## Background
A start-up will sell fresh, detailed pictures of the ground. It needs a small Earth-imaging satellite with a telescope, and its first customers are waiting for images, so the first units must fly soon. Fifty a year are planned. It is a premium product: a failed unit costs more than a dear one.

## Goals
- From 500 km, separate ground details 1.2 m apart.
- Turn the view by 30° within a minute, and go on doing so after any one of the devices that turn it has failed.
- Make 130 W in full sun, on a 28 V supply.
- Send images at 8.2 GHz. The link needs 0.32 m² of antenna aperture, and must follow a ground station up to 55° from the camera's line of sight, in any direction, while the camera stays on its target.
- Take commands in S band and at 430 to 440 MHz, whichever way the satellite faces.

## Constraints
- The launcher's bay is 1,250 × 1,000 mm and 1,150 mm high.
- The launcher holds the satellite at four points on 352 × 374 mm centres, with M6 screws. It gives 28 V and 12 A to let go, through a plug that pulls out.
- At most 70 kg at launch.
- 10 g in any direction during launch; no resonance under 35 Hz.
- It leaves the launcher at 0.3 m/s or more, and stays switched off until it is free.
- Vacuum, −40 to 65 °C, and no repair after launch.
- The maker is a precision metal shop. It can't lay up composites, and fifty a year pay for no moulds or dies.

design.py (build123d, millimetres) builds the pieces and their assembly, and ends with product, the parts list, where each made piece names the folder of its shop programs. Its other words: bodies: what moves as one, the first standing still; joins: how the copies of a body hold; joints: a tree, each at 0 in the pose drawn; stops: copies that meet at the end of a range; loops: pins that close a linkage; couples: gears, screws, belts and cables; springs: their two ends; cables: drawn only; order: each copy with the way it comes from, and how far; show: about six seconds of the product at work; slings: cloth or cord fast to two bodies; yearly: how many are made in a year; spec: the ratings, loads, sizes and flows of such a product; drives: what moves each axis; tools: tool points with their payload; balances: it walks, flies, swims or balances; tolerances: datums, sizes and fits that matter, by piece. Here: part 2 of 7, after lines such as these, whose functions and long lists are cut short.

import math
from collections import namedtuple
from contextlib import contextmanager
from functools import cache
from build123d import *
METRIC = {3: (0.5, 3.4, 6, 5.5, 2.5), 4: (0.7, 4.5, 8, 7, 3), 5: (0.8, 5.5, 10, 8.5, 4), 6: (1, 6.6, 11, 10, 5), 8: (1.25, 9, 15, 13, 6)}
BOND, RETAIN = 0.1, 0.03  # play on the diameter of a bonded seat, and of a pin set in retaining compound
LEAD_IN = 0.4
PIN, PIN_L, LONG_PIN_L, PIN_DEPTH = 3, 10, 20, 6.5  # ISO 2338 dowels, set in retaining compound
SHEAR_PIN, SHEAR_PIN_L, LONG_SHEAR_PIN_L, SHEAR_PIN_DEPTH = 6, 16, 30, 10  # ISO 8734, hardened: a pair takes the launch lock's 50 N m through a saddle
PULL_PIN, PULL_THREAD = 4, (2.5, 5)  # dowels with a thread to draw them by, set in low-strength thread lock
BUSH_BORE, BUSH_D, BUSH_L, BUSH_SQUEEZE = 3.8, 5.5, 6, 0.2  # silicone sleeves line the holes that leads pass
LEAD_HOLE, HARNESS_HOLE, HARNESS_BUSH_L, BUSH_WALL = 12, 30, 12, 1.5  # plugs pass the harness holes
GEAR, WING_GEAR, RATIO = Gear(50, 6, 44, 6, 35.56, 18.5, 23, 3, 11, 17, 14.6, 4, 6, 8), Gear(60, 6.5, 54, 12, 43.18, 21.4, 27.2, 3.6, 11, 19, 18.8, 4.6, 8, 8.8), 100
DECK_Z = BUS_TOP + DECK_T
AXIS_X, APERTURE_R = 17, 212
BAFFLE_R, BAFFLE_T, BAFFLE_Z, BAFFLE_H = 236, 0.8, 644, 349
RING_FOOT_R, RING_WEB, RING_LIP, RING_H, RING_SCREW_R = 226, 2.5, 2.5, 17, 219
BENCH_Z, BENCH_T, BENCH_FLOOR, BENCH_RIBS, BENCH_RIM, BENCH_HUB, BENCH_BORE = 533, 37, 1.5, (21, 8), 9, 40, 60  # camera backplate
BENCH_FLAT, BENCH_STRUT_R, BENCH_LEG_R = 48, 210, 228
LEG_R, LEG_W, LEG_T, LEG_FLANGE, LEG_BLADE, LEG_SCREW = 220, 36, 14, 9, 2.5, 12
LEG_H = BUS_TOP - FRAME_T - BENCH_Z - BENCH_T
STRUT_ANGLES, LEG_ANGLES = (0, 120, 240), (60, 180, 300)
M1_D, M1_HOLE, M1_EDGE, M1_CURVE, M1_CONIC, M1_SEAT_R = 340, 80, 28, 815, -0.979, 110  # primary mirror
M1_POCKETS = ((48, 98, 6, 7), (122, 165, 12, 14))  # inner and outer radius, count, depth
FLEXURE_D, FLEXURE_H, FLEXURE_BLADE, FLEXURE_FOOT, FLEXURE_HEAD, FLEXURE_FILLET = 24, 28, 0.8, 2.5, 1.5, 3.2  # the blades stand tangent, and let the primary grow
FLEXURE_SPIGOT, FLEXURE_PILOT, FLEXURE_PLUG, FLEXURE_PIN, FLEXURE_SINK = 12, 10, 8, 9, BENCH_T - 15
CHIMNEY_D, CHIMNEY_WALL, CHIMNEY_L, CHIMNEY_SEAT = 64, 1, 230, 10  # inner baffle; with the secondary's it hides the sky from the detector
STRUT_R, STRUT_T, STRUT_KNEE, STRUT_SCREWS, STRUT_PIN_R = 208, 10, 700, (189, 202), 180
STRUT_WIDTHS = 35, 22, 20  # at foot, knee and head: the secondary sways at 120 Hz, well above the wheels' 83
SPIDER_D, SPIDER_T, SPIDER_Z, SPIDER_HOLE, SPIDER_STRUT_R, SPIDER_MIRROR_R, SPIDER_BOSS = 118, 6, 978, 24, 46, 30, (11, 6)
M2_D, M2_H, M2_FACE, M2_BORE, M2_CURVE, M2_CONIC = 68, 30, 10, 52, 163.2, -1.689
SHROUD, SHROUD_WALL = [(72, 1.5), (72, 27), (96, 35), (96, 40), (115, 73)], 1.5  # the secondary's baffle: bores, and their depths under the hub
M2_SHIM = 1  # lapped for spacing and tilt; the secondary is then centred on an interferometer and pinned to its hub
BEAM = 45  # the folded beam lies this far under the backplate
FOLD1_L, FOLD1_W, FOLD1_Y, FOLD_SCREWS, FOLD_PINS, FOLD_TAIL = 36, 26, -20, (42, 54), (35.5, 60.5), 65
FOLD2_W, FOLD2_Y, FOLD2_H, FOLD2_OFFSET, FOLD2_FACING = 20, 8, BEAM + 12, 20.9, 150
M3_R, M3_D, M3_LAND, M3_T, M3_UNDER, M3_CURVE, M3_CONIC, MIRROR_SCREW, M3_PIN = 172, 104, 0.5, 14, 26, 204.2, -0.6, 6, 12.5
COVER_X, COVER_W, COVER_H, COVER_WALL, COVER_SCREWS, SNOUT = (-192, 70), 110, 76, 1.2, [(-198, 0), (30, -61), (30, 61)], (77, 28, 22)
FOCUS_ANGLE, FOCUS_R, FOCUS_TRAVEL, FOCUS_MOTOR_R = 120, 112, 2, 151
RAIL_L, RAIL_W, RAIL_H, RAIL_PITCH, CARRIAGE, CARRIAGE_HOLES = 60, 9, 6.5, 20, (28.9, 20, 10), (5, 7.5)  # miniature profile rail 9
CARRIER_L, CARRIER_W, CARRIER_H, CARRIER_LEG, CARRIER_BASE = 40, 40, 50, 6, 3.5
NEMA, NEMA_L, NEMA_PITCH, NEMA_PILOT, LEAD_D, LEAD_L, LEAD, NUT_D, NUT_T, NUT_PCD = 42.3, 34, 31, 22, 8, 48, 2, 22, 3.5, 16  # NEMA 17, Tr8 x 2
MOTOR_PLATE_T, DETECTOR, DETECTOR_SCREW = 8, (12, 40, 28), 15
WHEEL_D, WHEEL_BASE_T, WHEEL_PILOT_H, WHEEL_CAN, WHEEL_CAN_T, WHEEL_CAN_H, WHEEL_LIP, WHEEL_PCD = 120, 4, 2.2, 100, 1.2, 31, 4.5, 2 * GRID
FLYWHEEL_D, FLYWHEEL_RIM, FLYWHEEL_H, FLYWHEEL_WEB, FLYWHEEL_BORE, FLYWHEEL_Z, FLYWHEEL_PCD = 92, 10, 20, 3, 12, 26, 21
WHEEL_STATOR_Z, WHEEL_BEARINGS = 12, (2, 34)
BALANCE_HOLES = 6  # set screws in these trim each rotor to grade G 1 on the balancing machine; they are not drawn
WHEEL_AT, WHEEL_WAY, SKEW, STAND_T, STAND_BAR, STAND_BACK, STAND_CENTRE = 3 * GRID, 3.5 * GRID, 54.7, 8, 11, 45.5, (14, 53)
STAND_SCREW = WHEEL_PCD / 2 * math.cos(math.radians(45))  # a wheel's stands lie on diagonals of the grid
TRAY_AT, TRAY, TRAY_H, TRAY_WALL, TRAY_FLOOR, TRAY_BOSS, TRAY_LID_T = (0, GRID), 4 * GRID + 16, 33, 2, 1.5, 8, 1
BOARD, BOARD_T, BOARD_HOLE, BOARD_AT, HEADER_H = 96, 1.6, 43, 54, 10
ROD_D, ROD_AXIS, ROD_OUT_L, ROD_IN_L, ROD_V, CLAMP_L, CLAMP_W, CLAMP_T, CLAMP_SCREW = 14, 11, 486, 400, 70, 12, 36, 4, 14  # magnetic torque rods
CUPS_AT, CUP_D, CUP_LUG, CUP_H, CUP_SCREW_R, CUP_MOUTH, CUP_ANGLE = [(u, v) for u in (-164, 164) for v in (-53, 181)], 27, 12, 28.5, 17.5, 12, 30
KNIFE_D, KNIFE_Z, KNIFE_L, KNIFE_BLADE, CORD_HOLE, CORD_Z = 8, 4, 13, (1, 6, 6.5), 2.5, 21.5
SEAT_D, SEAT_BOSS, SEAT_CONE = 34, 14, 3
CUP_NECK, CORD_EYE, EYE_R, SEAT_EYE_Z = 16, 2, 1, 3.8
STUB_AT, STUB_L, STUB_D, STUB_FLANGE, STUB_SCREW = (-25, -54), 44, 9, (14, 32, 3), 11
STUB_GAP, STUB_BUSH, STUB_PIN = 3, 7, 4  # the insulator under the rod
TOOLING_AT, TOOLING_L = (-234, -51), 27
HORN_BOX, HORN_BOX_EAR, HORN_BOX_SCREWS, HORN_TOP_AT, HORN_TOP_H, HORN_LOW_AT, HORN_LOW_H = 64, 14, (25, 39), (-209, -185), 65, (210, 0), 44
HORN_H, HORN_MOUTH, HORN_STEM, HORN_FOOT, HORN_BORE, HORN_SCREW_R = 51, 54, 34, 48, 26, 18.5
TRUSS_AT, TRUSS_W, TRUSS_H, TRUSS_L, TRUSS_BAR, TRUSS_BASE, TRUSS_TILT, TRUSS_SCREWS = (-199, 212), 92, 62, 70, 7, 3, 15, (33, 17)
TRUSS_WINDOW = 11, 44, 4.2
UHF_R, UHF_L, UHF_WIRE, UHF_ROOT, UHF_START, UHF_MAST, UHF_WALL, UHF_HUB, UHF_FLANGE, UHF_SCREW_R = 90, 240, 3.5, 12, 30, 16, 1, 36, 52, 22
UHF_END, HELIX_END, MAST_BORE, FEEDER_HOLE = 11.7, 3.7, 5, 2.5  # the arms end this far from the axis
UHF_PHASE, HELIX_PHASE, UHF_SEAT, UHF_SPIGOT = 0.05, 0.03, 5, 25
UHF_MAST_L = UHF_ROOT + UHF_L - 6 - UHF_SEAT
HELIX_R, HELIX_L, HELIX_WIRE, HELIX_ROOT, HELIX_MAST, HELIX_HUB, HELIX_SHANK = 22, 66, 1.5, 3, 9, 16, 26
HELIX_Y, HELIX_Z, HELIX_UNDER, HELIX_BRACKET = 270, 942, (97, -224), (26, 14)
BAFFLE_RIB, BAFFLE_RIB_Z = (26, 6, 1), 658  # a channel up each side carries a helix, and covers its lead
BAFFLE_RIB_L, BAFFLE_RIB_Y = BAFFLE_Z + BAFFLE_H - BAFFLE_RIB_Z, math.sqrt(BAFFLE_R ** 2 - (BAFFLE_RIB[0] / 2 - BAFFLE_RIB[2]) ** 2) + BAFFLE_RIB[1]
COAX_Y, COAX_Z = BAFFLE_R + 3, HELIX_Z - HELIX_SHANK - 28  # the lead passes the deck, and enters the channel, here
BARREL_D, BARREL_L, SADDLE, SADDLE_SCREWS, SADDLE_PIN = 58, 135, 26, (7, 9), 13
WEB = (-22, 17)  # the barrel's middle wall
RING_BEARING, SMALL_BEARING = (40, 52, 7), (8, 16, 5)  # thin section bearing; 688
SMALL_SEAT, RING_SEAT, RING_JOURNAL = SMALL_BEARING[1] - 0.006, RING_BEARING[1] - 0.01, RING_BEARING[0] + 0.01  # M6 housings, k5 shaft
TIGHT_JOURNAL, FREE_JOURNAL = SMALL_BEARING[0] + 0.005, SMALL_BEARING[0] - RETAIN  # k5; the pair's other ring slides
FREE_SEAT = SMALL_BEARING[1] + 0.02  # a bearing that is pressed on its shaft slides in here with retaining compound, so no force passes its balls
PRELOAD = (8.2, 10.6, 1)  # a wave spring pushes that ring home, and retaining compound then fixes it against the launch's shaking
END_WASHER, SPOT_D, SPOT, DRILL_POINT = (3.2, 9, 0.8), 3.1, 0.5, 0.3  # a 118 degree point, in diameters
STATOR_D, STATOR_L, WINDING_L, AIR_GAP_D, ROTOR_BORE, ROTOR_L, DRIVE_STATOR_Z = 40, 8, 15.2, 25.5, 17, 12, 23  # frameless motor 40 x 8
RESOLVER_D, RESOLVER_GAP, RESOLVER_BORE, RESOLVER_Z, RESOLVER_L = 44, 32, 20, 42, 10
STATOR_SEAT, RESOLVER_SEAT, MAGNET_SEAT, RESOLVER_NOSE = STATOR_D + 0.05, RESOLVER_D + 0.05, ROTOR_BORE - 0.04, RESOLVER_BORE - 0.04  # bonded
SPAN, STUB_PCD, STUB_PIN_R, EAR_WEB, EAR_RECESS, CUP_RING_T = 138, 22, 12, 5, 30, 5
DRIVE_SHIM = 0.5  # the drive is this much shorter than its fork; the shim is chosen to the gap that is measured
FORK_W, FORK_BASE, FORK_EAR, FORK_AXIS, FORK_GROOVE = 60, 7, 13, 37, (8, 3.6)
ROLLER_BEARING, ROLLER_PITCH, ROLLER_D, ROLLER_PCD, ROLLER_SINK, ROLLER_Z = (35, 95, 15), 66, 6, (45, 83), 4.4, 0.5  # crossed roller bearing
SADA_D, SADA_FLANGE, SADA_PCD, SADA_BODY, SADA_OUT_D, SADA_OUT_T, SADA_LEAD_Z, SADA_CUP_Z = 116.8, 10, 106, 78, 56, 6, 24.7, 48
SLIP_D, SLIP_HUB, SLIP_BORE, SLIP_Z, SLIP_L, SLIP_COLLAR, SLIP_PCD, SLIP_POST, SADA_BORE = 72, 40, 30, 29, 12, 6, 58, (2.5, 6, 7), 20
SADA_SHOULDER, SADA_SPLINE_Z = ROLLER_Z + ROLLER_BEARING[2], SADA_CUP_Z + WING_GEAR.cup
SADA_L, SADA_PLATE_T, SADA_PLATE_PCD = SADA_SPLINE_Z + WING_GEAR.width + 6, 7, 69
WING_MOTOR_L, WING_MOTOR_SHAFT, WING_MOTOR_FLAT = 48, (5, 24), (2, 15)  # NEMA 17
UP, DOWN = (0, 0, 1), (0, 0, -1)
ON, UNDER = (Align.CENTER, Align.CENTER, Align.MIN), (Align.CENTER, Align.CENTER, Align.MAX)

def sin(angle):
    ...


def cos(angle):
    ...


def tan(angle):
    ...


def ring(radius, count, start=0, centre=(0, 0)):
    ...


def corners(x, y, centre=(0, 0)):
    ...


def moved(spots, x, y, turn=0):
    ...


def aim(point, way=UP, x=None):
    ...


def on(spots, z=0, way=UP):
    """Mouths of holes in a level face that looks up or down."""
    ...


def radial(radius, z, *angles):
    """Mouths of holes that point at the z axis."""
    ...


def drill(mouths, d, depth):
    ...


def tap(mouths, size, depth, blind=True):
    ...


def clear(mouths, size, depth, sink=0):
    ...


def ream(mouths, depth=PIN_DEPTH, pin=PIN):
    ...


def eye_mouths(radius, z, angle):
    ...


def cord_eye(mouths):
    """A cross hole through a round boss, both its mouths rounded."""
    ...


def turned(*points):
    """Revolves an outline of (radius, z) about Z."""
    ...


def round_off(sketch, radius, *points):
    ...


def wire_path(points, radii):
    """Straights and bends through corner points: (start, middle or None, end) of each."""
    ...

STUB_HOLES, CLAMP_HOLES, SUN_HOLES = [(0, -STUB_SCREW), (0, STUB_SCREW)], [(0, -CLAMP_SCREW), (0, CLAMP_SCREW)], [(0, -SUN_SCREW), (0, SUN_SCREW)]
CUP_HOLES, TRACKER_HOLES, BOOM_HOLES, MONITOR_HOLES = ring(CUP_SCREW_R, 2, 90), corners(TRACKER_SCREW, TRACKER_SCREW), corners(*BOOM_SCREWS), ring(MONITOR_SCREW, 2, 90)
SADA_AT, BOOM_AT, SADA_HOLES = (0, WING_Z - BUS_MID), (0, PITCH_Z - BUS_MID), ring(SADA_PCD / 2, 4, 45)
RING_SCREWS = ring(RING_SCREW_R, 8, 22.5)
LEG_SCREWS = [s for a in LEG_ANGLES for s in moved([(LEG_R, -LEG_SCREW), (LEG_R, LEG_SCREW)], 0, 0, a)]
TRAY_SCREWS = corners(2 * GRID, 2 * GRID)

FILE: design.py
def make_baffle_rib():
    """Its back lies on y = 0, its legs point to +y."""
    width, depth, wall = BAFFLE_RIB
    with BuildPart() as part:
        with BuildSketch():
            Rectangle(width, depth, align=(Align.CENTER, Align.MIN))
            with Locations((0, wall)):
                Rectangle(width - 2 * wall, depth, align=(Align.CENTER, Align.MIN), mode=Mode.SUBTRACT)
        extrude(amount=BAFFLE_RIB_L)
        drill([aim((0, 0, COAX_Z - BAFFLE_RIB_Z), (0, -1, 0))], LEAD_HOLE, wall)
    return part.part


def make_baffle_ring():
    seat, step = BAFFLE_R - BAFFLE_T - BOND, BAFFLE_Z - DECK_Z
    with BuildPart() as part:
        turned((APERTURE_R, 0), (RING_FOOT_R, 0), (RING_FOOT_R, step), (seat, step), (seat, RING_H), (seat - RING_LIP, RING_H),
               (seat - RING_LIP, step + RING_WEB), (APERTURE_R, step + RING_WEB))
        clear(on(RING_SCREWS, step + RING_WEB), 4, RING_H)
    return part.part


FOCUS_STOPS = [(FOCUS_R + s * (CARRIAGE[0] / 2 + FOCUS_TRAVEL + METRIC[4][3] / 2), 8.5) for s in (-1, 1)]
RAIL_HOLES = [(k * RAIL_PITCH, 0) for k in (-1, 0, 1)]
HUNG = {"first fold": [(x, FOLD1_Y) for x in FOLD_SCREWS], "second fold": [(x, FOLD2_Y) for x in FOLD_SCREWS],
        "tertiary": [(-M3_R - M3_T / 2 - 1, s * MIRROR_SCREW) for s in (-1, 1)],
        "focus motor": moved([(FOCUS_MOTOR_R - MOTOR_PLATE_T / 2, s * MIRROR_SCREW) for s in (-1, 1)], 0, 0, FOCUS_ANGLE)}
FLEXURES, FLEXURE_PINS = (ring(r, 3, LEG_ANGLES[0]) for r in (M1_SEAT_R, M1_SEAT_R + FLEXURE_PIN))
STRUT_HOLES = [s for a in STRUT_ANGLES for s in moved([(r, 0) for r in STRUT_SCREWS], 0, 0, a)]
PINNED = {"first fold": [(x, FOLD1_Y) for x in FOLD_PINS], "second fold": [(x, FOLD2_Y) for x in FOLD_PINS], "tertiary": [(-M3_R - M3_T / 2 - 1, s * M3_PIN) for s in (-1, 1)]}
BENCH_BOSSES = [([s for spots in PINNED.values() for s in spots] + moved(FOCUS_STOPS, 0, 0, FOCUS_ANGLE) + COVER_SCREWS, 5), ([s for spots in HUNG.values() for s in spots] + LEG_SCREWS, 7), (FLEXURES, FLEXURE_D / 2 + 1)]


def make_backplate():  # black nickel takes up light, yet radiates a seventh of what paint does
    def outline(inset):
        return [p for k in range(6) for p in moved([((BENCH_LEG_R if k % 2 else BENCH_STRUT_R) - inset, s * BENCH_FLAT / 2) for s in (-1, 1)], 0, 0, 60 * k)]
    with BuildPart() as part:
        with BuildSketch():
            Polygon(*outline(0), align=None)
        extrude(amount=BENCH_T)
        with BuildSketch(Plane.XY.offset(BENCH_FLOOR)):
            Polygon(*outline(BENCH_RIM), align=None)
            Circle(BENCH_HUB, mode=Mode.SUBTRACT)
            for angles, rib in zip((STRUT_ANGLES, LEG_ANGLES), BENCH_RIBS):
                with PolarLocations(BENCH_LEG_R / 2, 3, angles[0]):
                    Rectangle(BENCH_LEG_R, rib, mode=Mode.SUBTRACT)
            for spots, boss in BENCH_BOSSES:
                with Locations(*spots):
                    Circle(boss, mode=Mode.SUBTRACT)
            for amount in (-11, 11):  # rounds every corner for the cutter
                offset(amount=amount)
        extrude(amount=BENCH_T, mode=Mode.SUBTRACT)
        drill(on([(0, 0)], BENCH_T), BENCH_BORE, BENCH_T)
        drill(on([(0, 0)], BENCH_T), CHIMNEY_D + BOND, CHIMNEY_SEAT)
        clear(on([s for spots in HUNG.values() for s in spots], BENCH_T), 4, BENCH_T, sink=BENCH_T - 13)
        clear(on(LEG_SCREWS + STRUT_HOLES, 0, DOWN), 4, BENCH_T, sink=BENCH_T - 13)
        clear(on(FLEXURES, 0, DOWN), 4, BENCH_T, sink=FLEXURE_SINK)
        tap(on(moved(moved(RAIL_HOLES[::2], FOCUS_R, 0), 0, 0, FOCUS_ANGLE), 0, DOWN), 3, 8)
        tap(on(moved(FOCUS_STOPS, 0, 0, FOCUS_ANGLE), 0, DOWN), 4, 10)
        tap(on(COVER_SCREWS, 0, DOWN), 3, 8)
        ream(on([s for spots in PINNED.values() for s in spots], 0, DOWN) + on(ring(STRUT_PIN_R, 3) + FLEXURE_PINS, BENCH_T))
        drill(on(FLEXURES, BENCH_T), FLEXURE_SPIGOT + RETAIN, FLEXURE_PILOT + 0.5)
    return part.part


def make_camera_leg():
    with BuildPart() as part:
        with BuildSketch(Plane.XZ):
            with Locations((0, LEG_H / 2)):
                Rectangle(LEG_T, LEG_H)
            with Locations(*[(s * (LEG_T + LEG_BLADE / 2), LEG_H / 2) for s in (-1, 1)]):
                RectangleRounded(2 * LEG_T, LEG_H - 2 * LEG_FLANGE, 4.5, mode=Mode.SUBTRACT)
        extrude(amount=LEG_W / 2, both=True)
        spots = [(0, -LEG_SCREW), (0, LEG_SCREW)]
        tap(on(spots, LEG_H) + on(spots, 0, DOWN), 4, LEG_FLANGE - 0.5)
    return part.part


def sag(curve, conic, radius):
    return radius ** 2 / (curve + math.sqrt(curve ** 2 - (1 + conic) * radius ** 2))


def conic_line(curve, conic, vertex, inner, outer):
    """A mirror's meridian, from its radius of curvature at the vertex and its conic constant."""
    radii = [inner + (outer - inner) * k / 12 for k in range(13)]
    return Spline([(r, vertex + sag(curve, conic, r)) for r in radii], tangents=[(math.sqrt(curve ** 2 - (1 + conic) * r ** 2), r) for r in (inner, outer)])


def make_primary_mirror():
    vertex = M1_EDGE - sag(M1_CURVE, M1_CONIC, M1_D / 2)
    with BuildPart() as part:
        with BuildSketch(Plane.XZ):
            with BuildLine():
                face = conic_line(M1_CURVE, M1_CONIC, vertex, M1_HOLE / 2, M1_D / 2)
                Polyline(face @ 1, (M1_D / 2, 0), (M1_HOLE / 2, 0), face @ 0)
            make_face()
        revolve(axis=Axis.Z)
        for inner, outer, count, depth in M1_POCKETS:
            with BuildSketch() as pockets:
                Circle(outer)
                Circle(inner, mode=Mode.SUBTRACT)
                for k in range(count // 2):
                    Rectangle(M1_D, 4, rotation=360 * k / count, mode=Mode.SUBTRACT)
                fillet(pockets.vertices(), 8.5)
            extrude(amount=depth, mode=Mode.SUBTRACT)
        drill(on(FLEXURES, 0, DOWN), FLEXURE_SPIGOT + BOND, FLEXURE_PLUG + 1)
    return part.part


def make_mirror_flexure():
    """Its blade gives along x, the primary's radius, and is stiff the other two ways."""
    r, spigot, top = FLEXURE_D / 2, FLEXURE_SPIGOT / 2, FLEXURE_H + FLEXURE_PLUG
    with BuildPart() as part:
        turned((0, -FLEXURE_PILOT), (spigot - LEAD_IN, -FLEXURE_PILOT), (spigot, LEAD_IN - FLEXURE_PILOT), (spigot, 0), (r, 0), (r, FLEXURE_H),
               (spigot, FLEXURE_H), (spigot, top - LEAD_IN), (spigot - LEAD_IN, top), (0, top))
        with BuildSketch(Plane.XZ):
            with Locations(*[(s * (FLEXURE_D + FLEXURE_BLADE) / 2, FLEXURE_FOOT) for s in (-1, 1)]):
                RectangleRounded(FLEXURE_D, FLEXURE_H - FLEXURE_FOOT - FLEXURE_HEAD, FLEXURE_FILLET, align=(Align.CENTER, Align.MIN))
        extrude(amount=FLEXURE_D, both=True, mode=Mode.SUBTRACT)
        tap(on([(0, 0)], -FLEXURE_PILOT, DOWN), 4, 8.5)
        ream(on([(FLEXURE_PIN, 0)], 0, DOWN), FLEXURE_FOOT)
    return part.part


def make_inner_baffle():
    with BuildPart() as part:
        Cylinder(CHIMNEY_D / 2, CHIMNEY_L, align=ON)
        Hole(CHIMNEY_D / 2 - CHIMNEY_WALL)
    return part.part


SPIDER_PIN_R, M2_RIM = SPIDER_STRUT_R + 8, sag(M2_CURVE, M2_CONIC, M2_D / 2) - M2_H
STRUT_H, KNEE_H, STRUT_RIM = SPIDER_Z - BENCH_Z - BENCH_T, STRUT_KNEE - BENCH_Z - BENCH_T, SPIDER_D / 2 + 2
STRUT_LEAN = math.degrees(math.atan2(STRUT_R - STRUT_RIM, STRUT_H - KNEE_H))


def strut_outline():
    """x is the radius, y the height over the backplate."""
    (foot, waist, head), block = STRUT_WIDTHS, 15
    crook = STRUT_R - waist, KNEE_H - waist * tan(STRUT_LEAN / 2)
    with BuildSketch() as blade:
        Polygon((STRUT_R - foot, 0), (STRUT_R, 0), (STRUT_R, KNEE_H), (STRUT_RIM, STRUT_H), (SPIDER_STRUT_R - 7, STRUT_H), (SPIDER_STRUT_R - 7, STRUT_H - block),
                (STRUT_RIM + block * tan(STRUT_LEAN) - head / cos(STRUT_LEAN), STRUT_H - block), crook, align=None)
        round_off(blade, 30, (STRUT_R, KNEE_H), crook)
    return blade.sketch


def make_strut():
    with BuildPart() as part:
        extrude(strut_outline(), amount=STRUT_T)
        tap([aim((r, 0, STRUT_T / 2), (0, -1, 0)) for r in STRUT_SCREWS] + [aim((SPIDER_STRUT_R, STRUT_H, STRUT_T / 2), (0, 1, 0))], 4, 9)
        ream([aim((STRUT_PIN_R, 0, STRUT_T / 2), (0, -1, 0)), aim((SPIDER_PIN_R, STRUT_H, STRUT_T / 2), (0, 1, 0))])
    return part.part


SPIDER_HOLES, SPIDER_PINS = (ring(SPIDER_STRUT_R, 3), ring(SPIDER_MIRROR_R, 3, LEG_ANGLES[0])), (ring(SPIDER_PIN_R, 3), ring(SPIDER_MIRROR_R, 2, 90))


def make_secondary_hub():
    boss, height = SPIDER_BOSS
    with BuildPart() as part:
        Cylinder(SPIDER_D / 2, SPIDER_T, align=ON)
        Hole(SPIDER_HOLE / 2)
        with Locations(*on(SPIDER_HOLES[0] + SPIDER_HOLES[1], SPIDER_T)):
            Cylinder(boss / 2, height, align=ON)
        clear(on(SPIDER_HOLES[0] + SPIDER_HOLES[1], SPIDER_T + height), 4, SPIDER_T + height, sink=height)
        ream(on(SPIDER_PINS[0] + SPIDER_PINS[1], SPIDER_T), SPIDER_T)
    return part.part


def make_secondary_shim():
    with BuildPart() as part:
        Cylinder(M2_D / 2, M2_SHIM, align=ON)
        Hole(M2_BORE / 2)
        clear(on(SPIDER_HOLES[1] + SPIDER_PINS[1], M2_SHIM), 4, M2_SHIM)
    return part.part


def make_secondary_mirror():
    """Its back on z = 0, the convex face below."""
    with BuildPart() as part:
        with BuildSketch(Plane.XZ):
            with BuildLine():
                conic_line(M2_CURVE, M2_CONIC, -M2_H, 0, M2_D / 2)
                Polyline((M2_D / 2, M2_RIM), (M2_D / 2, 0), (M2_BORE / 2, 0), (M2_BORE / 2, M2_FACE - M2_H), (0, M2_FACE - M2_H), (0, -M2_H))
            make_face()
        revolve(axis=Axis.Z)
        tap(on(SPIDER_HOLES[1]), 4, 9)
        ream(on(SPIDER_PINS[1]), PIN_DEPTH + 2)
    return part.part


def make_secondary_baffle():
    """A black shroud round the mirror, bonded under the hub; being plastic, it draws no heat from it."""
    inside, lip = [(d / 2, -depth) for d, depth in SHROUD], M2_D / 2 + 0.5
    with BuildPart() as part:
        turned((lip, 0), (lip, -SHROUD_WALL), *inside, (inside[-1][0] + SHROUD_WALL, inside[-1][1]), *[(r + SHROUD_WALL, z + SHROUD_WALL) for r, z in inside[-2::-1]])
    return part.part


def make_optics_cover():  # baked out before it is fitted
    """Shuts the folded beam in, under the backplate; a snout leads it to the detector."""
    (start, end), (reach, width, height), wall = COVER_X, SNOUT, COVER_WALL
    beam = aim((0, 0, -BEAM), (cos(FOCUS_ANGLE), sin(FOCUS_ANGLE), 0), UP)
    with BuildPart() as part:
        with BuildSketch():
            with Locations(((start + end) / 2, 0)):
                RectangleRounded(end - start, COVER_W, 4)
        extrude(amount=-COVER_H)
        with Locations(*COVER_SCREWS):
            Box(14, 14, 3, align=UNDER)
        with Locations(beam):
            Box(height, width, reach, align=ON)
            Box(height - 2 * wall, width - 2 * wall, reach, align=ON, mode=Mode.SUBTRACT)
        with BuildSketch():
            with Locations(((start + end) / 2, 0)):
                RectangleRounded(end - start - 2 * wall, COVER_W - 2 * wall, 4 - wall)
        extrude(amount=wall - COVER_H, mode=Mode.SUBTRACT)
        clear(on(COVER_SCREWS), 3, 3)
    return part.part


def make_first_fold_mirror():
    half = FOLD1_L / 2
    with BuildPart() as part:
        with BuildSketch(Plane.XZ) as side:
            Polygon((-half, -BEAM - half), (-half, -BEAM - half - 4), (4, -BEAM - half - 4), (FOLD_TAIL, -16), (FOLD_TAIL, 0), (31, 0), (31, half - BEAM), (half, half - BEAM), align=None)
            round_off(side, 6.5, (31, half - BEAM))
        extrude(amount=FOLD1_W / 2, both=True)
        tap(on([(x, 0) for x in FOLD_SCREWS]), 4, 9)
        ream(on([(x, 0) for x in FOLD_PINS]))
    return part.part


def make_second_fold_mirror():
    sides = FOLD2_Y - FOLD2_W / 2, FOLD2_Y + FOLD2_W / 2
    with BuildPart() as part:
        with BuildSketch():
            Polygon(*[(FOLD_TAIL, y) for y in sides], *[((FOLD2_OFFSET - y * sin(FOLD2_FACING)) / cos(FOLD2_FACING), y) for y in sides[::-1]], align=None)
        extrude(amount=-FOLD2_H)
        tap(on(HUNG["second fold"]), 4, 9)
        ream(on(PINNED["second fold"]))
    return part.part


def make_tertiary_mirror():
    """Its vertex at the origin, looking along z; the flat at +y seats on the backplate."""
    with BuildPart() as part:
        with BuildSketch(Plane.XZ):
            with BuildLine():
                face = conic_line(M3_CURVE, M3_CONIC, 0, 0, M3_D / 2)
                Polyline(face @ 1, (M3_D / 2 + M3_LAND, (face @ 1).Y), (M3_D / 2 + M3_LAND, -M3_T), (0, -M3_T), (0, 0))
            make_face()
        revolve(axis=Axis.Z)
        split(bisect_by=Plane.XZ.offset(-BEAM), keep=Keep.TOP)
        split(bisect_by=Plane.XZ.offset(M3_UNDER), keep=Keep.BOTTOM)
        tap([aim((s * MIRROR_SCREW, BEAM, -M3_T / 2 - 1), (0, 1, 0)) for s in (-1, 1)], 4, 9)
        ream([aim((s * M3_PIN, BEAM, -M3_T / 2 - 1), (0, 1, 0)) for s in (-1, 1)])
    return part.part


NEMA_HOLES, NUT_HOLES = corners(NEMA_PITCH / 2, NEMA_PITCH / 2), ring(NUT_PCD / 2, 2)


def make_detector_carrier():
    """Stands on the carriage; z points away from the backplate."""
    beam = BEAM - CARRIAGE[2]
    with BuildPart() as part:
        Box(CARRIER_L, CARRIER_W, CARRIER_H, align=ON)
        with Locations((0, 0, CARRIER_BASE)):
            Box(CARRIER_L - 2 * CARRIER_LEG, CARRIER_W, CARRIER_H, align=ON, mode=Mode.SUBTRACT)
        clear(on(corners(*CARRIAGE_HOLES), 0, DOWN), 3, CARRIER_BASE)
        drill([aim((CARRIER_L / 2, 0, beam), (1, 0, 0))], 10.4, CARRIER_LEG)
        tap([aim((CARRIER_L / 2, y, beam), (1, 0, 0)) for y, _ in NUT_HOLES] + [aim((-CARRIER_L / 2, s * DETECTOR_SCREW, beam), (-1, 0, 0)) for s in (-1, 1)], 3, CARRIER_LEG, blind=False)
    return part.part


def make_focus_motor_plate():
    """The motor seats on z = 0; the edge at +y seats on the backplate."""
    with BuildPart() as part:
        with BuildSketch():
            with Locations((0, (BEAM - 22) / 2)):
                Rectangle(44, BEAM + 22)
            Circle(NEMA_PILOT / 2 + 0.05, mode=Mode.SUBTRACT)
        extrude(amount=MOTOR_PLATE_T)
        clear(on(NEMA_HOLES, MOTOR_PLATE_T), 3, MOTOR_PLATE_T)
        tap([aim((s * MIRROR_SCREW, BEAM, MOTOR_PLATE_T / 2), (0, 1, 0)) for s in (-1, 1)], 4, 9)
    return part.part

# ---------------------------------------------------------------- reaction wheels and electronics

WHEEL_LID_SCREWS, WHEEL_SCREWS = ring(WHEEL_PCD / 2, 2, 90), corners(STAND_SCREW, STAND_SCREW)
WHEEL_LEAD_AT, FLYWHEEL_HOLES = (-16.2, 0), ring(FLYWHEEL_PCD / 2, 3)


def make_wheel_base():
    bore, seat, low, top, pilot = STATOR_SEAT / 2, FREE_SEAT / 2, WHEEL_BEARINGS[0], WHEEL_STATOR_Z + STATOR_L + 2, WHEEL_CAN / 2 - WHEEL_CAN_T - 0.015
    step = WHEEL_BASE_T + WHEEL_PILOT_H
    with BuildPart() as part:
        turned((0, 0), (WHEEL_D / 2, 0), (WHEEL_D / 2, WHEEL_BASE_T), (pilot, WHEEL_BASE_T), (pilot, step - LEAD_IN), (pilot - LEAD_IN, step), (bore + 2.5, step),
               (bore + 2.5, top), (bore + LEAD_IN, top), (bore, top - LEAD_IN), (bore, WHEEL_STATOR_Z), (bore - 1, WHEEL_STATOR_Z), (bore - 1, low + SMALL_BEARING[2]),
               (seat + LEAD_IN, low + SMALL_BEARING[2]), (seat, low + SMALL_BEARING[2] - LEAD_IN), (seat, low), (seat - 1.2, low), (seat - 1.2, low - 1), (0, low - 1))
        tap(on(WHEEL_LID_SCREWS, WHEEL_BASE_T), 3, WHEEL_BASE_T, blind=False)
        clear(on(WHEEL_SCREWS, WHEEL_BASE_T), 3, WHEEL_BASE_T)
        drill(on([WHEEL_LEAD_AT], 0, DOWN), BUSH_D, low + SMALL_BEARING[2])
    return part.part


def make_wheel_cover():
    out, inside, seat, roof, high = WHEEL_CAN / 2, WHEEL_CAN / 2 - WHEEL_CAN_T, SMALL_SEAT / 2, WHEEL_BEARINGS[1] - 1, WHEEL_BEARINGS[1] + SMALL_BEARING[2]
    with BuildPart() as part:
        turned((inside + LEAD_IN, WHEEL_BASE_T), (WHEEL_D / 2, WHEEL_BASE_T), (WHEEL_D / 2, WHEEL_BASE_T + WHEEL_LIP), (out, WHEEL_BASE_T + WHEEL_LIP), (out, WHEEL_BASE_T + WHEEL_CAN_H),
               (seat + 3, WHEEL_BASE_T + WHEEL_CAN_H), (seat + 3, high + 2), (0, high + 2), (0, high + 1), (seat - 1.2, high + 1), (seat - 1.2, high), (seat, high), (seat, roof + LEAD_IN), (seat + LEAD_IN, roof),
               (inside, roof), (inside, WHEEL_BASE_T + LEAD_IN))
        clear(on(WHEEL_LID_SCREWS + WHEEL_SCREWS, WHEEL_BASE_T + WHEEL_LIP), 3, WHEEL_LIP)
    return part.part


def make_wheel_shaft():
    tight, free, seat, pilot, collar = TIGHT_JOURNAL / 2, FREE_JOURNAL / 2, MAGNET_SEAT / 2, FLYWHEEL_BORE / 2 - 0.01, FLYWHEEL_PCD / 2 + 3
    (low, high), rotor, top = WHEEL_BEARINGS, WHEEL_STATOR_Z + (STATOR_L - ROTOR_L) / 2, FLYWHEEL_Z + FLYWHEEL_WEB
    with BuildPart() as part:
        turned((0, low), (tight - LEAD_IN, low), (tight, low + LEAD_IN), (tight, low + 5), (5, low + 5), (5, rotor), (seat - LEAD_IN, rotor), (seat, rotor + LEAD_IN), (seat, rotor + ROTOR_L),
               (collar, rotor + ROTOR_L), (collar, FLYWHEEL_Z), (pilot, FLYWHEEL_Z), (pilot, top), (PRELOAD[1] / 2, top + 1), (PRELOAD[1] / 2, high - PRELOAD[2]), (free, high - PRELOAD[2]),
               (free, high + 5 - LEAD_IN), (free - LEAD_IN, high + 5), (0, high + 5))
        tap(on(FLYWHEEL_HOLES, FLYWHEEL_Z), 3, FLYWHEEL_Z - rotor - ROTOR_L, blind=False)
    return part.part


def make_flywheel():
    out, rim, bore, top = FLYWHEEL_D / 2, FLYWHEEL_D / 2 - FLYWHEEL_RIM, FLYWHEEL_BORE / 2, FLYWHEEL_Z + FLYWHEEL_WEB
    with BuildPart() as part:
        turned((bore + LEAD_IN, FLYWHEEL_Z), (rim, FLYWHEEL_Z), (rim, top - FLYWHEEL_H), (out - 0.5, top - FLYWHEEL_H), (out, top - FLYWHEEL_H + 0.5), (out, top - 0.5), (out - 0.5, top),
               (bore, top), (bore, FLYWHEEL_Z + LEAD_IN))
        clear(on(FLYWHEEL_HOLES, top), 3, FLYWHEEL_WEB)
        tap(on(ring((out + rim) / 2, BALANCE_HOLES, 30), top), 3, 6)
    return part.part


def make_wheel_stand():
    """Lies flat: x runs along the deck, y up. A wheel's base is screwed to the slopes of two."""
    centre, down, normal = Vector(*STAND_CENTRE), Vector(cos(SKEW), -sin(SKEW)), Vector(sin(SKEW), cos(SKEW))
    with BuildPart() as part:
        with BuildSketch() as frame:
            Polygon((-STAND_BACK, 0), centre + down * (centre.Y / sin(SKEW)), centre - down * (STAND_SCREW + 12), align=None)
            window = offset(frame.sketch, -STAND_BAR, kind=Kind.INTERSECTION, mode=Mode.PRIVATE)
            add(window.face().fillet_2d(3, window.vertices()), mode=Mode.SUBTRACT)
        extrude(amount=STAND_T)
        tap([aim((s * STAND_SCREW, 0, STAND_T / 2), (0, -1, 0)) for s in (-1, 1)], 4, 7.5)
        tap([aim(centre + down * (s * STAND_SCREW) + (0, 0, STAND_T / 2), normal) for s in (-1, 1)], 3, 8.5)
    return part.part


BOARDS_AT = corners(BOARD_AT, BOARD_AT)
BOARD_HOLES = corners(BOARD_HOLE, BOARD_HOLE)


def make_tray():
    bosses, room = [s for at in BOARDS_AT for s in moved(BOARD_HOLES, *at)], TRAY - 2 * TRAY_WALL
    with BuildPart() as part:
        with BuildSketch():
            RectangleRounded(TRAY, TRAY, 6)
        extrude(amount=TRAY_H)
        with BuildSketch(Plane.XY.offset(TRAY_FLOOR)):
            RectangleRounded(room, room - 21, 5.5)
            RectangleRounded(room - 21, room, 5.5)
        extrude(amount=TRAY_H, mode=Mode.SUBTRACT)
        with Locations(*bosses):
            Cylinder(3.5, TRAY_BOSS, align=ON)
        tap(on(bosses, TRAY_BOSS), 3, TRAY_BOSS, blind=False)
        clear(on(TRAY_SCREWS, TRAY_H), 4, TRAY_H)
    return part.part


def make_tray_lid():
    with BuildPart() as part:
        with BuildSketch():
            RectangleRounded(TRAY, TRAY, 6)
            with Locations(*[(x, y + s * (BOARD / 2 - 8)) for x, y in BOARDS_AT for s in (-1, 1)]):  # plug windows
                RectangleRounded(BOARD - 18, 16, 3, mode=Mode.SUBTRACT)
        extrude(amount=TRAY_LID_T)
        clear(on(TRAY_SCREWS, TRAY_LID_T), 4, TRAY_LID_T)
    return part.part


def make_drive_board():
    with BuildPart() as part:
        with BuildSketch():
            Rectangle(BOARD, BOARD)
        extrude(amount=BOARD_T)
        drill(on(BOARD_HOLES, BOARD_T), 3.2, BOARD_T)
    return part.part


# ---------------------------------------------------------------- fittings on the outside

def make_rod_clamp():
    """The rod runs along x."""
    with BuildPart() as part:
        with BuildSketch(Plane.YZ) as side:
            Rectangle(CLAMP_W, CLAMP_T, align=(Align.CENTER, Align.MIN))
            Rectangle(ROD_D + 5, ROD_AXIS + ROD_D / 2 + 2.5, align=(Align.CENTER, Align.MIN))
            round_off(side, 4, *[(s * ROD_D, ROD_AXIS + ROD_D) for s in (-1, 1)])
            with Locations((0, ROD_AXIS)):
                Circle((ROD_D + BOND) / 2, mode=Mode.SUBTRACT)
        extrude(amount=CLAMP_L / 2, both=True)
        clear(on(CLAMP_HOLES, CLAMP_T), 3, CLAMP_T)
    return part.part


CUP_EYE, SEAT_EYE = eye_mouths(CUP_NECK / 2, CORD_Z, 0), eye_mouths(SEAT_BOSS / 2, SEAT_EYE_Z, 90)


def make_hold_down_cup():
    r, neck, bore = CUP_D / 2, CUP_NECK / 2, (KNIFE_D + BOND) / 2
    with BuildPart() as part:
        with BuildSketch() as flange:
            Circle(r + 0.5)
            SlotCenterToCenter(2 * CUP_SCREW_R, CUP_LUG, rotation=90)
            round_off(flange, 4.5, *corners(CUP_LUG / 2, r))
        extrude(amount=3)
        turned((0, 3), (r, 3), (r, 10), (11, 12), (11, 17), (neck, 19), (neck, CUP_H - 0.5), (neck - 0.5, CUP_H), (CUP_MOUTH / 2, CUP_H),
               (bore, CUP_H - (CUP_MOUTH / 2 - bore) / tan(CUP_ANGLE)), (bore, KNIFE_Z), (0, KNIFE_Z))
        drill(on([(0, 0)], KNIFE_Z), 5, KNIFE_Z)
        clear(on(CUP_HOLES, 3), 3, 3)
        cord_eye(CUP_EYE)
    return part.part


def stub_flange():
    with BuildSketch() as outline:
        RectangleRounded(*STUB_FLANGE[:2], 3)
    extrude(outline.sketch, amount=STUB_FLANGE[2])
    clear(on(STUB_HOLES, STUB_FLANGE[2]), 3, STUB_FLANGE[2])


def make_stub_flange():  # the cable's braid is earthed on it
    with BuildPart() as part:
        stub_flange()
        Hole((STUB_BUSH + BOND) / 2)
    return part.part


def make_stub_insulator():
    bore, seat = (STUB_PIN + BOND) / 2, STUB_FLANGE[2]
    with BuildPart() as part:
        turned((bore, 0), (STUB_BUSH / 2 - 0.3, 0), (STUB_BUSH / 2, 0.3), (STUB_BUSH / 2, seat), (STUB_D / 2, seat), (STUB_D / 2, seat + STUB_GAP), (bore, seat + STUB_GAP))
    return part.part


def make_stub_antenna():  # the cable's core is soldered to its pin
    pin, seat = STUB_PIN / 2, STUB_FLANGE[2] + STUB_GAP
    with BuildPart() as part:
        turned((0, 1), (pin - 0.3, 1), (pin, 1.3), (pin, seat), (STUB_D / 2, seat), (STUB_D / 2, STUB_L), (0, STUB_L))
        drill(on([(0, 0)], STUB_L), 3.6, 8)
    return part.part


def make_tooling_post():
    with BuildPart() as part:
        stub_flange()
        Cylinder(STUB_D / 2, TOOLING_L, align=ON)
        drill(on([(0, 0)], TOOLING_L), 3.6, 8)
    return part.part


HORN_HOLES = ring(HORN_SCREW_R, 3, 90)


def horn_box(height):
    with BuildPart() as part:
        Box(HORN_BOX, HORN_BOX + 2 * HORN_BOX_EAR, 3, align=ON)
        Box(HORN_BOX, HORN_BOX, height, align=ON)
        with BuildSketch():
            RectangleRounded(HORN_BOX - 4, HORN_BOX - 4, 8.5)
        extrude(amount=height - 3, mode=Mode.SUBTRACT)
        clear(on(corners(*HORN_BOX_SCREWS), 3) + on(HORN_HOLES, height), 3, 3)
        drill(on([(0, 0)], height), BUSH_D, 3)
    return part.part


def make_horn_pedestal():
    return horn_box(HORN_TOP_H)


def make_low_horn_pedestal():
    return horn_box(HORN_LOW_H)


def make_horn():
    foot, stem, mouth, bore = HORN_FOOT / 2, HORN_STEM / 2, HORN_MOUTH / 2, HORN_BORE / 2
    with BuildPart() as part:
        turned((2.5, 0), (foot, 0), (foot, 11), (stem + 3, 11), (stem + 3, 17), (stem, 17), (stem, HORN_H - 5), (mouth, HORN_H - 5), (mouth, HORN_H),
               (mouth - 5, HORN_H), (bore, HORN_H - 6), (bore, 6), (2.5, 6))
        tap(on(HORN_HOLES, 0, DOWN), 3, 7)
    return part.part


TRUSS_FACE = Pos(0, 0, TRUSS_L) * Rot(-TRUSS_TILT, 0, 0)
UHF_HOLES = ring(UHF_SCREW_R, 4, UHF_START + 45)


def make_truss():
    def front(y, back=0):
        return y, TRUSS_L - back - y * math.tan(math.radians(TRUSS_TILT))
    half, open_half = TRUSS_H / 2, TRUSS_H / 2 - TRUSS_BAR
    with BuildPart() as part:
        with BuildSketch(Plane.YZ):
            Polygon((-half, 0), (half, 0), front(half), front(-half), align=None)
            with BuildSketch(mode=Mode.SUBTRACT) as window:
                Polygon((-open_half, TRUSS_BASE), (open_half, TRUSS_BASE), front(open_half, 6), front(-open_half, 6), align=None)
                fillet(window.vertices(), 5.5)
        extrude(amount=TRUSS_W / 2, both=True)
        with BuildSketch(Plane.XZ):
            with Locations((0, (TRUSS_BASE + 54) / 2 + 1)):
                RectangleRounded(TRUSS_W - 2 * TRUSS_BAR, 54 - TRUSS_BASE - 2, 5.5)
        extrude(amount=TRUSS_H, both=True, mode=Mode.SUBTRACT)
        with BuildSketch():
            RectangleRounded(52, 36, 6.5)
        extrude(amount=TRUSS_BASE, mode=Mode.SUBTRACT)
        clear(on(corners(*TRUSS_SCREWS), 0, DOWN), 3, TRUSS_BASE + 1)
        with BuildSketch(Plane.XY.offset(TRUSS_L / 2)):  # the key reaches the screws through these windows
            with Locations(*ring(TRUSS_SCREWS[0], 2)):
                RectangleRounded(*TRUSS_WINDOW)
        extrude(amount=TRUSS_L, mode=Mode.SUBTRACT)
        drill([TRUSS_FACE], BUSH_D, 7)
        tap([TRUSS_FACE * s for s in on(UHF_HOLES)], 3, 7)
    return part.part


def helix_corners(radius, length, wire, inner):
    """One arm of a quadrifilar antenna: out from the hub, half a left-hand turn, and in again."""
    chords = 8
    step = 180 / chords
    turns = [(radius, 0), *[(radius / cos(step / 2), (k + 0.5) * step) for k in range(chords)], (radius, 180)]
    points = [Vector(inner, 0, 0), *[Vector(r * cos(a), -r * sin(a), length * a / 180) for r, a in turns], Vector(-inner, 0, length)]
    bend = radius + (length / math.pi) ** 2 / radius
    return points, [1.5 * wire, *[round(bend * (0.35 if k in (0, chords - 1) else 0.7)) for k in range(chords)], 1.5 * wire]


def helix_arm(radius, length, wire, inner):
    points, radii = helix_corners(radius, length, wire, inner)
    with BuildPart() as part:
        with BuildLine():
            for start, middle, end in wire_path(points, radii):
                Line(start, end) if middle is None else ThreePointArc(start, middle, end)
        with BuildSketch(Plane(points[0], z_dir=(1, 0, 0))):
            Circle(wire / 2)
        sweep()
    return part.part


def arm_holes(hub, wire, inner, z, start):
    drill([aim((x, y, z), (x, y, 0)) for x, y in ring(hub / 2, 4, start)], wire + BOND, hub / 2 - inner + 0.1)


ARMS = {f"{loop} {kind} arm": (round(radius * (1 + s * phase), 1), *rest) for loop, s in (("Long", 1), ("Short", -1))
        for kind, (phase, radius, *rest) in (("UHF", (UHF_PHASE, UHF_R, UHF_L, UHF_WIRE, UHF_END)), ("helix", (HELIX_PHASE, HELIX_R, HELIX_L, HELIX_WIRE, HELIX_END)))}


def make_long_uhf_arm():
    return helix_arm(*ARMS["Long UHF arm"])


def make_short_uhf_arm():
    return helix_arm(*ARMS["Short UHF arm"])


def make_long_helix_arm():
    return helix_arm(*ARMS["Long helix arm"])


def make_short_helix_arm():
    return helix_arm(*ARMS["Short helix arm"])


def make_uhf_root():
    spigot, top = (UHF_MAST - BOND) / 2 - UHF_WALL, UHF_SEAT + UHF_SPIGOT
    with BuildPart() as part:
        turned((4, 0), (UHF_FLANGE / 2, 0), (UHF_FLANGE / 2, 3), (UHF_HUB / 2, 3), (UHF_HUB / 2, UHF_SEAT), (spigot, UHF_SEAT), (spigot, top - LEAD_IN), (spigot - LEAD_IN, top), (4, top))
        clear(on(UHF_HOLES, 3), 3, 3)
    return part.part


def make_uhf_collar():
    bore = (UHF_MAST + BOND) / 2
    with BuildPart() as part:
        turned((bore, UHF_SEAT), (UHF_HUB / 2, UHF_SEAT), (UHF_HUB / 2, UHF_ROOT + 5), (bore + 3, UHF_ROOT + 8), (bore + 3, UHF_ROOT + 16), (bore, UHF_ROOT + 16))
        arm_holes(UHF_HUB, UHF_WIRE, UHF_END, UHF_ROOT, UHF_START)
    return part.part


def make_uhf_mast():
    with BuildPart() as part:
        Cylinder(UHF_MAST / 2, UHF_MAST_L, align=ON)
        Hole(UHF_MAST / 2 - UHF_WALL)
    return part.part


def make_uhf_tip():
    socket, well = (UHF_MAST + BOND) / 2, UHF_END + 0.8
    with BuildPart() as part:
        turned((well, 4), (UHF_HUB / 2, 4), (UHF_HUB / 2, -5), (socket + 2, -8), (socket + 2, -14), (socket, -14), (socket, -6), (FEEDER_HOLE / 2, -6), (FEEDER_HOLE / 2, -3), (well, -3))
        arm_holes(UHF_HUB, UHF_WIRE, UHF_END, 0, UHF_START)
    return part.part


def make_uhf_cap():
    spigot = UHF_END + 0.8 - BOND / 2
    with BuildPart() as part:
        turned((0, 2.2), (spigot - 0.3, 2.2), (spigot, 2.5), (spigot, 4), (UHF_HUB / 2, 4), (UHF_HUB / 2, 5), (6, 8), (0, 8))
    return part.part


def make_helix_mast():
    hub, stem, bore = HELIX_HUB / 2, HELIX_MAST / 2, MAST_BORE / 2
    with BuildPart() as part:
        turned((bore, -HELIX_SHANK), (stem - LEAD_IN, -HELIX_SHANK), (stem, LEAD_IN - HELIX_SHANK), (stem, 0), (hub, 0), (hub, 2 * HELIX_ROOT), (stem, 2 * HELIX_ROOT),
               (stem, HELIX_L - LEAD_IN), (stem - LEAD_IN, HELIX_L), (bore, HELIX_L))
        arm_holes(HELIX_HUB, HELIX_WIRE, HELIX_END, HELIX_ROOT, 0)
    return part.part


def make_helix_tip():  # its well is potted after soldering, which is not drawn
    hub, socket, well = HELIX_HUB / 2, (HELIX_MAST + BOND) / 2, HELIX_END + 0.5
    with BuildPart() as part:
        turned((well, HELIX_ROOT), (hub, HELIX_ROOT), (hub, -HELIX_ROOT), (socket + 1.2, -2 * HELIX_ROOT), (socket, -2 * HELIX_ROOT), (socket, -HELIX_ROOT),
               (FEEDER_HOLE / 2, -HELIX_ROOT), (FEEDER_HOLE / 2, -1.5), (well, -1.5))
        arm_holes(HELIX_HUB, HELIX_WIRE, HELIX_END, 0, 0)
    return part.part


def make_helix_bracket():
    """The mast stands at the origin; the baffle lies toward +y."""
    with BuildPart() as part:
        with BuildSketch():
            with Locations((0, -14)):
                Rectangle(HELIX_BRACKET[0], HELIX_Y - BAFFLE_RIB_Y + 14, align=(Align.CENTER, Align.MIN))
            Circle((HELIX_MAST + BOND) / 2, mode=Mode.SUBTRACT)
        extrude(amount=-HELIX_BRACKET[1])
    return part.part


# ---------------------------------------------------------------- joint drive (axis z, saddle toward +x)

SADDLE_HOLES, FORK_HOLES, SADDLE_PINS, FORK_PINS = corners(*SADDLE_SCREWS), corners(*SADDLE_SCREWS[::-1]), ring(SADDLE_PIN, 2, 90), ring(SADDLE_PIN, 2)
STUB_SCREWS, STUB_PINS = ring(STUB_PCD / 2, 2, 30) + ring(STUB_PCD / 2, 2, 150), ring(STUB_PIN_R, 2, 90)
SPLINE_Z, SHOULDER = WEB[0] - GEAR.width, BARREL_L / 2 - RING_BEARING[2]
ROTOR_BEARINGS = WEB[0] + 5, WEB[1] - SMALL_BEARING[2]
CUP_RING_Z, CUP_SCREW_L = SPLINE_Z - GEAR.cup + GEAR.floor, 20
CUP_SCREW_Z = CUP_RING_Z + CUP_RING_T - CUP_SCREW_L
STUB_FACE = Pos(0, 0, SPAN / 2 - DRIVE_SHIM)


def spline_holes(gear):
    return ring(gear.pcd / 2, gear.screws, 30)


def flex_holes(gear):
    return ring(gear.cup_pcd / 2, 6)


def make_barrel():
    out, end, seat, room, small = BARREL_D / 2, BARREL_L / 2, RING_SEAT / 2, GEAR.d / 2 + 0.2, SMALL_SEAT / 2
    stator, resolver, free, (low, high) = STATOR_SEAT / 2, RESOLVER_SEAT / 2, FREE_SEAT / 2, ROTOR_BEARINGS
    with BuildPart() as part:
        turned((seat + LEAD_IN, -end), (out - 0.5, -end), (out, 0.5 - end), (out, end - 0.5), (out - 0.5, end), (seat + LEAD_IN, end), (seat, end - LEAD_IN), (seat, SHOULDER),
               (room, SHOULDER), (room, RESOLVER_Z + RESOLVER_L + 1), (resolver + LEAD_IN, RESOLVER_Z + RESOLVER_L + 1), (resolver, RESOLVER_Z + RESOLVER_L + 0.5), (resolver, RESOLVER_Z),
               (stator + LEAD_IN, RESOLVER_Z), (stator, RESOLVER_Z - LEAD_IN), (stator, DRIVE_STATOR_Z), (stator - 1, DRIVE_STATOR_Z), (stator - 1, WEB[1]),
               (free + LEAD_IN, WEB[1]), (free, WEB[1] - LEAD_IN), (free, high), (small - 1.2, high), (small - 1.2, low + 5), (small, low + 5), (small, low + LEAD_IN), (small + LEAD_IN, low),
               (18.5, low), (18.5, WEB[0]), (GEAR.d / 2 + 0.01, WEB[0]), (GEAR.d / 2 + 0.01, SPLINE_Z), (room, SPLINE_Z - 1), (room, -SHOULDER), (seat, -SHOULDER), (seat, LEAD_IN - end))
        with Locations((SADDLE, 0, 0)):
            Box(10, BARREL_D, FORK_W + 2, align=(Align.MIN, Align.CENTER, Align.CENTER), mode=Mode.SUBTRACT)
        tap([aim((SADDLE, y, z), (1, 0, 0)) for y, z in SADDLE_HOLES], 4, 9.5)
        ream([aim((SADDLE, y, z), (1, 0, 0)) for y, z in SADDLE_PINS], SHEAR_PIN_DEPTH, SHEAR_PIN)
        tap(on(spline_holes(GEAR), WEB[0], DOWN), 3, 7.5)
        clear(radial(SADDLE, SPLINE_Z + GEAR.set_z, 0), 3, 9)  # for the wave generator's set screw
    return part.part


def make_output_stub():
    journal, end, boss, pilot = RING_JOURNAL / 2, -BARREL_L / 2, SPLINE_Z - GEAR.cup, GEAR.bore / 2 - 0.015
    with BuildPart() as part:
        turned((2.5, -SPAN / 2), (journal + 1.5 - LEAD_IN, -SPAN / 2), (journal + 1.5, LEAD_IN - SPAN / 2), (journal + 1.5, end), (journal, end), (journal, -SHOULDER - LEAD_IN), (journal - LEAD_IN, -SHOULDER), (14, -SHOULDER),
               (14, boss - 1), (GEAR.boss / 2, boss - 1), (GEAR.boss / 2, boss), (pilot, boss), (pilot, boss + 2.1), (pilot - LEAD_IN, boss + 2.5), (2.5, boss + 2.5))
        clear(on(flex_holes(GEAR), -SPAN / 2, DOWN), 3, SPAN / 2 + boss, sink=SPAN / 2 + CUP_SCREW_Z)
        tap(on(STUB_SCREWS, -SPAN / 2, DOWN), 3, 8.5)
        ream(on(STUB_PINS, -SPAN / 2, DOWN), pin=PULL_PIN)
    return part.part


def make_flexspline_ring():
    """The nut inside the cup, so that the stub is screwed on from outside, after the gear is in mesh."""
    r = GEAR.boss / 2
    with BuildPart() as part:
        turned((4, 0), (r - LEAD_IN, 0), (r, LEAD_IN), (r, CUP_RING_T), (4, CUP_RING_T))
        tap(on(flex_holes(GEAR), CUP_RING_T), 3, CUP_RING_T, blind=False)
    return part.part


def make_hollow_stub():
    journal, end, nose = RING_JOURNAL / 2, BARREL_L / 2, RESOLVER_NOSE / 2
    face = SPAN / 2 - DRIVE_SHIM
    with BuildPart() as part:
        turned((LEAD_HOLE / 2, face), (journal + 1.5 - LEAD_IN, face), (journal + 1.5, face - LEAD_IN), (journal + 1.5, end), (journal, end), (journal, SHOULDER + LEAD_IN), (journal - LEAD_IN, SHOULDER), (14, SHOULDER),
               (14, RESOLVER_Z + RESOLVER_L), (nose, RESOLVER_Z + RESOLVER_L), (nose, RESOLVER_Z + LEAD_IN), (nose - LEAD_IN, RESOLVER_Z), (LEAD_HOLE / 2, RESOLVER_Z))
        tap(on(STUB_SCREWS, face), 3, 8.5)
        ream(on(STUB_PINS, face), pin=PULL_PIN)
    return part.part


def make_drive_shim():
    with BuildPart() as part:
        Cylinder(RING_BEARING[0] / 2 + 1, DRIVE_SHIM, align=ON)
        Hole(LEAD_HOLE / 2)
        clear(on(STUB_SCREWS, DRIVE_SHIM), 3, DRIVE_SHIM)
        clear(on(STUB_PINS, DRIVE_SHIM), PULL_PIN, DRIVE_SHIM)
    return part.part


def make_rotor_shaft():
    tight, free, nose, seat, rotor = TIGHT_JOURNAL / 2, FREE_JOURNAL / 2, GEAR.shaft / 2 - 0.01, MAGNET_SEAT / 2, DRIVE_STATOR_Z + (STATOR_L - ROTOR_L) / 2
    tip, hub, high = SPLINE_Z + 0.3, WEB[0] + GEAR.hub_h, ROTOR_BEARINGS[1]
    with BuildPart() as part:
        turned((0, tip), (nose - LEAD_IN, tip), (nose, tip + LEAD_IN), (nose, hub), (free - LEAD_IN, hub), (free, hub + LEAD_IN), (free, high - 2), (tight, high - 1), (tight, WEB[1]), (5, WEB[1]),
               (5, rotor - 2), (10, rotor - 2), (10, rotor), (seat, rotor), (seat, rotor + ROTOR_L - LEAD_IN), (seat - LEAD_IN, rotor + ROTOR_L), (0, rotor + ROTOR_L))
        tap(on([(0, 0)], tip, DOWN), 3, 6)
        drill(radial(nose, SPLINE_Z + GEAR.set_z, 0), SPOT_D, SPOT)  # the set screw's seat
        with Locations(*radial(nose - SPOT, SPLINE_Z + GEAR.set_z, 0)):
            Cone(0, SPOT_D / 2, DRILL_POINT * SPOT_D, align=UNDER, mode=Mode.SUBTRACT)
    return part.part


def ear_holes(face, thickness):
    """The recess, screw circle and lead hole of a fork's ear."""
    drill([face], EAR_RECESS, thickness - EAR_WEB)
    drill([face], LEAD_HOLE, thickness)
    clear([face * s for s in on(STUB_SCREWS)], 3, thickness)
    ream([face * s for s in on(STUB_PINS)], thickness, PULL_PIN)


def make_fork():
    """Stands on z = 0; the drive's axis runs along y."""
    half = SPAN / 2 + FORK_EAR
    with BuildPart() as part:
        with BuildSketch(Plane.XZ):
            Rectangle(FORK_W, FORK_AXIS, align=(Align.CENTER, Align.MIN))
            with Locations((0, FORK_AXIS)):
                Circle(FORK_W / 2)
        extrude(amount=half, both=True)
        with Locations((0, 0, FORK_BASE)):
            Box(FORK_W, SPAN, FORK_W + 10, align=ON, mode=Mode.SUBTRACT)
        for s in (-1, 1):
            ear_holes(aim((0, s * half, FORK_AXIS), (0, s, 0), UP), FORK_EAR)
        clear(on(FORK_HOLES, FORK_BASE), 4, FORK_BASE, sink=4)
        ream(on(FORK_PINS, FORK_BASE), FORK_BASE, SHEAR_PIN)
        Box(FORK_GROOVE[0], 2 * half, FORK_GROOVE[1], align=ON, mode=Mode.SUBTRACT)  # harness way
    return part.part


# ---------------------------------------------------------------- wing drive

ROLLER_HOLES = [ring(pcd / 2, 8, 22.5) for pcd in ROLLER_PCD]
SLIP_HOLES, SADA_PLATE_HOLES, SLIP_SET_Z = ring(SLIP_PCD / 2, 3, 30), ring(SADA_PLATE_PCD / 2, 4), SLIP_Z + SLIP_L + SLIP_COLLAR / 2
SET_ANGLES, SLIP_POSTS = (0, 270), (90, 270)


def make_wing_drive_housing():
    seat, room, cup, spline, body, floor = ROLLER_BEARING[1] / 2 + 0.01, SLIP_D / 2 + 1, WING_GEAR.pitch / 2 + 1.4, WING_GEAR.d / 2 + 0.01, SADA_BODY / 2, SLIP_Z + SLIP_L
    with BuildPart() as part:
        turned((seat + LEAD_IN, 0), (SADA_D / 2, 0), (SADA_D / 2, SADA_FLANGE), (seat + 2.5, SADA_FLANGE), (seat + 2.5, SADA_SHOULDER + 2.5), (body + 7, SADA_SHOULDER + 2.5),
               (body + 7, SADA_SHOULDER + 12), (body, SADA_SHOULDER + 12), (body, SADA_L), (spline + LEAD_IN, SADA_L), (spline, SADA_L - LEAD_IN), (spline, SADA_SPLINE_Z), (cup, SADA_SPLINE_Z),
               (cup, floor), (room, floor), (room, SADA_SHOULDER), (seat, SADA_SHOULDER), (seat, LEAD_IN))
        tap(on(SADA_HOLES, 0, DOWN), 4, SADA_FLANGE, blind=False)
        tap(on(ROLLER_HOLES[1], SADA_SHOULDER, DOWN), 4, 7)
        tap(on(SLIP_HOLES, floor, DOWN) + on(spline_holes(WING_GEAR), SADA_SPLINE_Z) + on(SADA_PLATE_HOLES, SADA_L), 3, 7.5)
        drill(radial(body, SLIP_Z + SLIP_L / 2, 0, 180), BUSH_D, 4)
        drill(radial(body, SLIP_SET_Z + 0.5, 90), 4.5, body - cup + 1)  # for the slip ring's set screw
    return part.part


def make_wing_drive_shaft():
    pilot, body, spigot, back = ROLLER_BEARING[0] / 2 - 0.01, SLIP_BORE / 2 - 0.01, WING_GEAR.bore / 2 - 0.015, SADA_SHOULDER + SADA_OUT_T
    with BuildPart() as part:
        turned((0, SADA_SHOULDER - 3), (pilot - LEAD_IN, SADA_SHOULDER - 3), (pilot, SADA_SHOULDER - 3 + LEAD_IN), (pilot, SADA_SHOULDER), (SADA_OUT_D / 2, SADA_SHOULDER), (SADA_OUT_D / 2, back),
               (body, back), (body, SADA_CUP_Z - 1), (WING_GEAR.boss / 2, SADA_CUP_Z), (spigot, SADA_CUP_Z), (spigot, SADA_CUP_Z + 2.1), (spigot - LEAD_IN, SADA_CUP_Z + 2.5), (0, SADA_CUP_Z + 2.5))
        drill(on([(0, 0)], SADA_SHOULDER - 3, DOWN), SADA_BORE, SLIP_Z - SADA_SHOULDER + 3)
        drill(radial(body, SADA_LEAD_Z, *SLIP_POSTS), BUSH_D, body)
        clear(on(ROLLER_HOLES[0], back), 4, SADA_OUT_T)
        tap(on(flex_holes(WING_GEAR), SADA_CUP_Z), 3, 8.5)
    return part.part


def make_wing_motor_plate():
    spigot, bore = WING_GEAR.d / 2 - 0.01, NEMA_PILOT / 2 + 0.015
    with BuildPart() as part:
        turned((bore, -2), (spigot - LEAD_IN, -2), (spigot, LEAD_IN - 2), (spigot, 0), (SADA_BODY / 2, 0), (SADA_BODY / 2, SADA_PLATE_T), (bore, SADA_PLATE_T))
        clear(on(NEMA_HOLES, -2, DOWN), 3, SADA_PLATE_T + 2, sink=SADA_PLATE_T - 2)
        clear(on(SADA_PLATE_HOLES, SADA_PLATE_T), 3, SADA_PLATE_T)
    return part.part


def make_motor_sleeve():
    """Fills the wave generator's bore on the stepper's shaft; the set screws pass through it."""
    bore, out, top = (WING_MOTOR_SHAFT[0] + RETAIN) / 2, (WING_GEAR.shaft - RETAIN) / 2, WING_GEAR.width + WING_GEAR.hub_h
    with BuildPart() as part:
        turned((bore, 0), (out - 0.3, 0), (out, 0.3), (out, top), (out + 1.5, top), (out + 1.5, top + 2), (bore, top + 2))
        drill(radial(out, WING_GEAR.set_z, *SET_ANGLES), SPOT_D, out - 1.6)
    return part.part
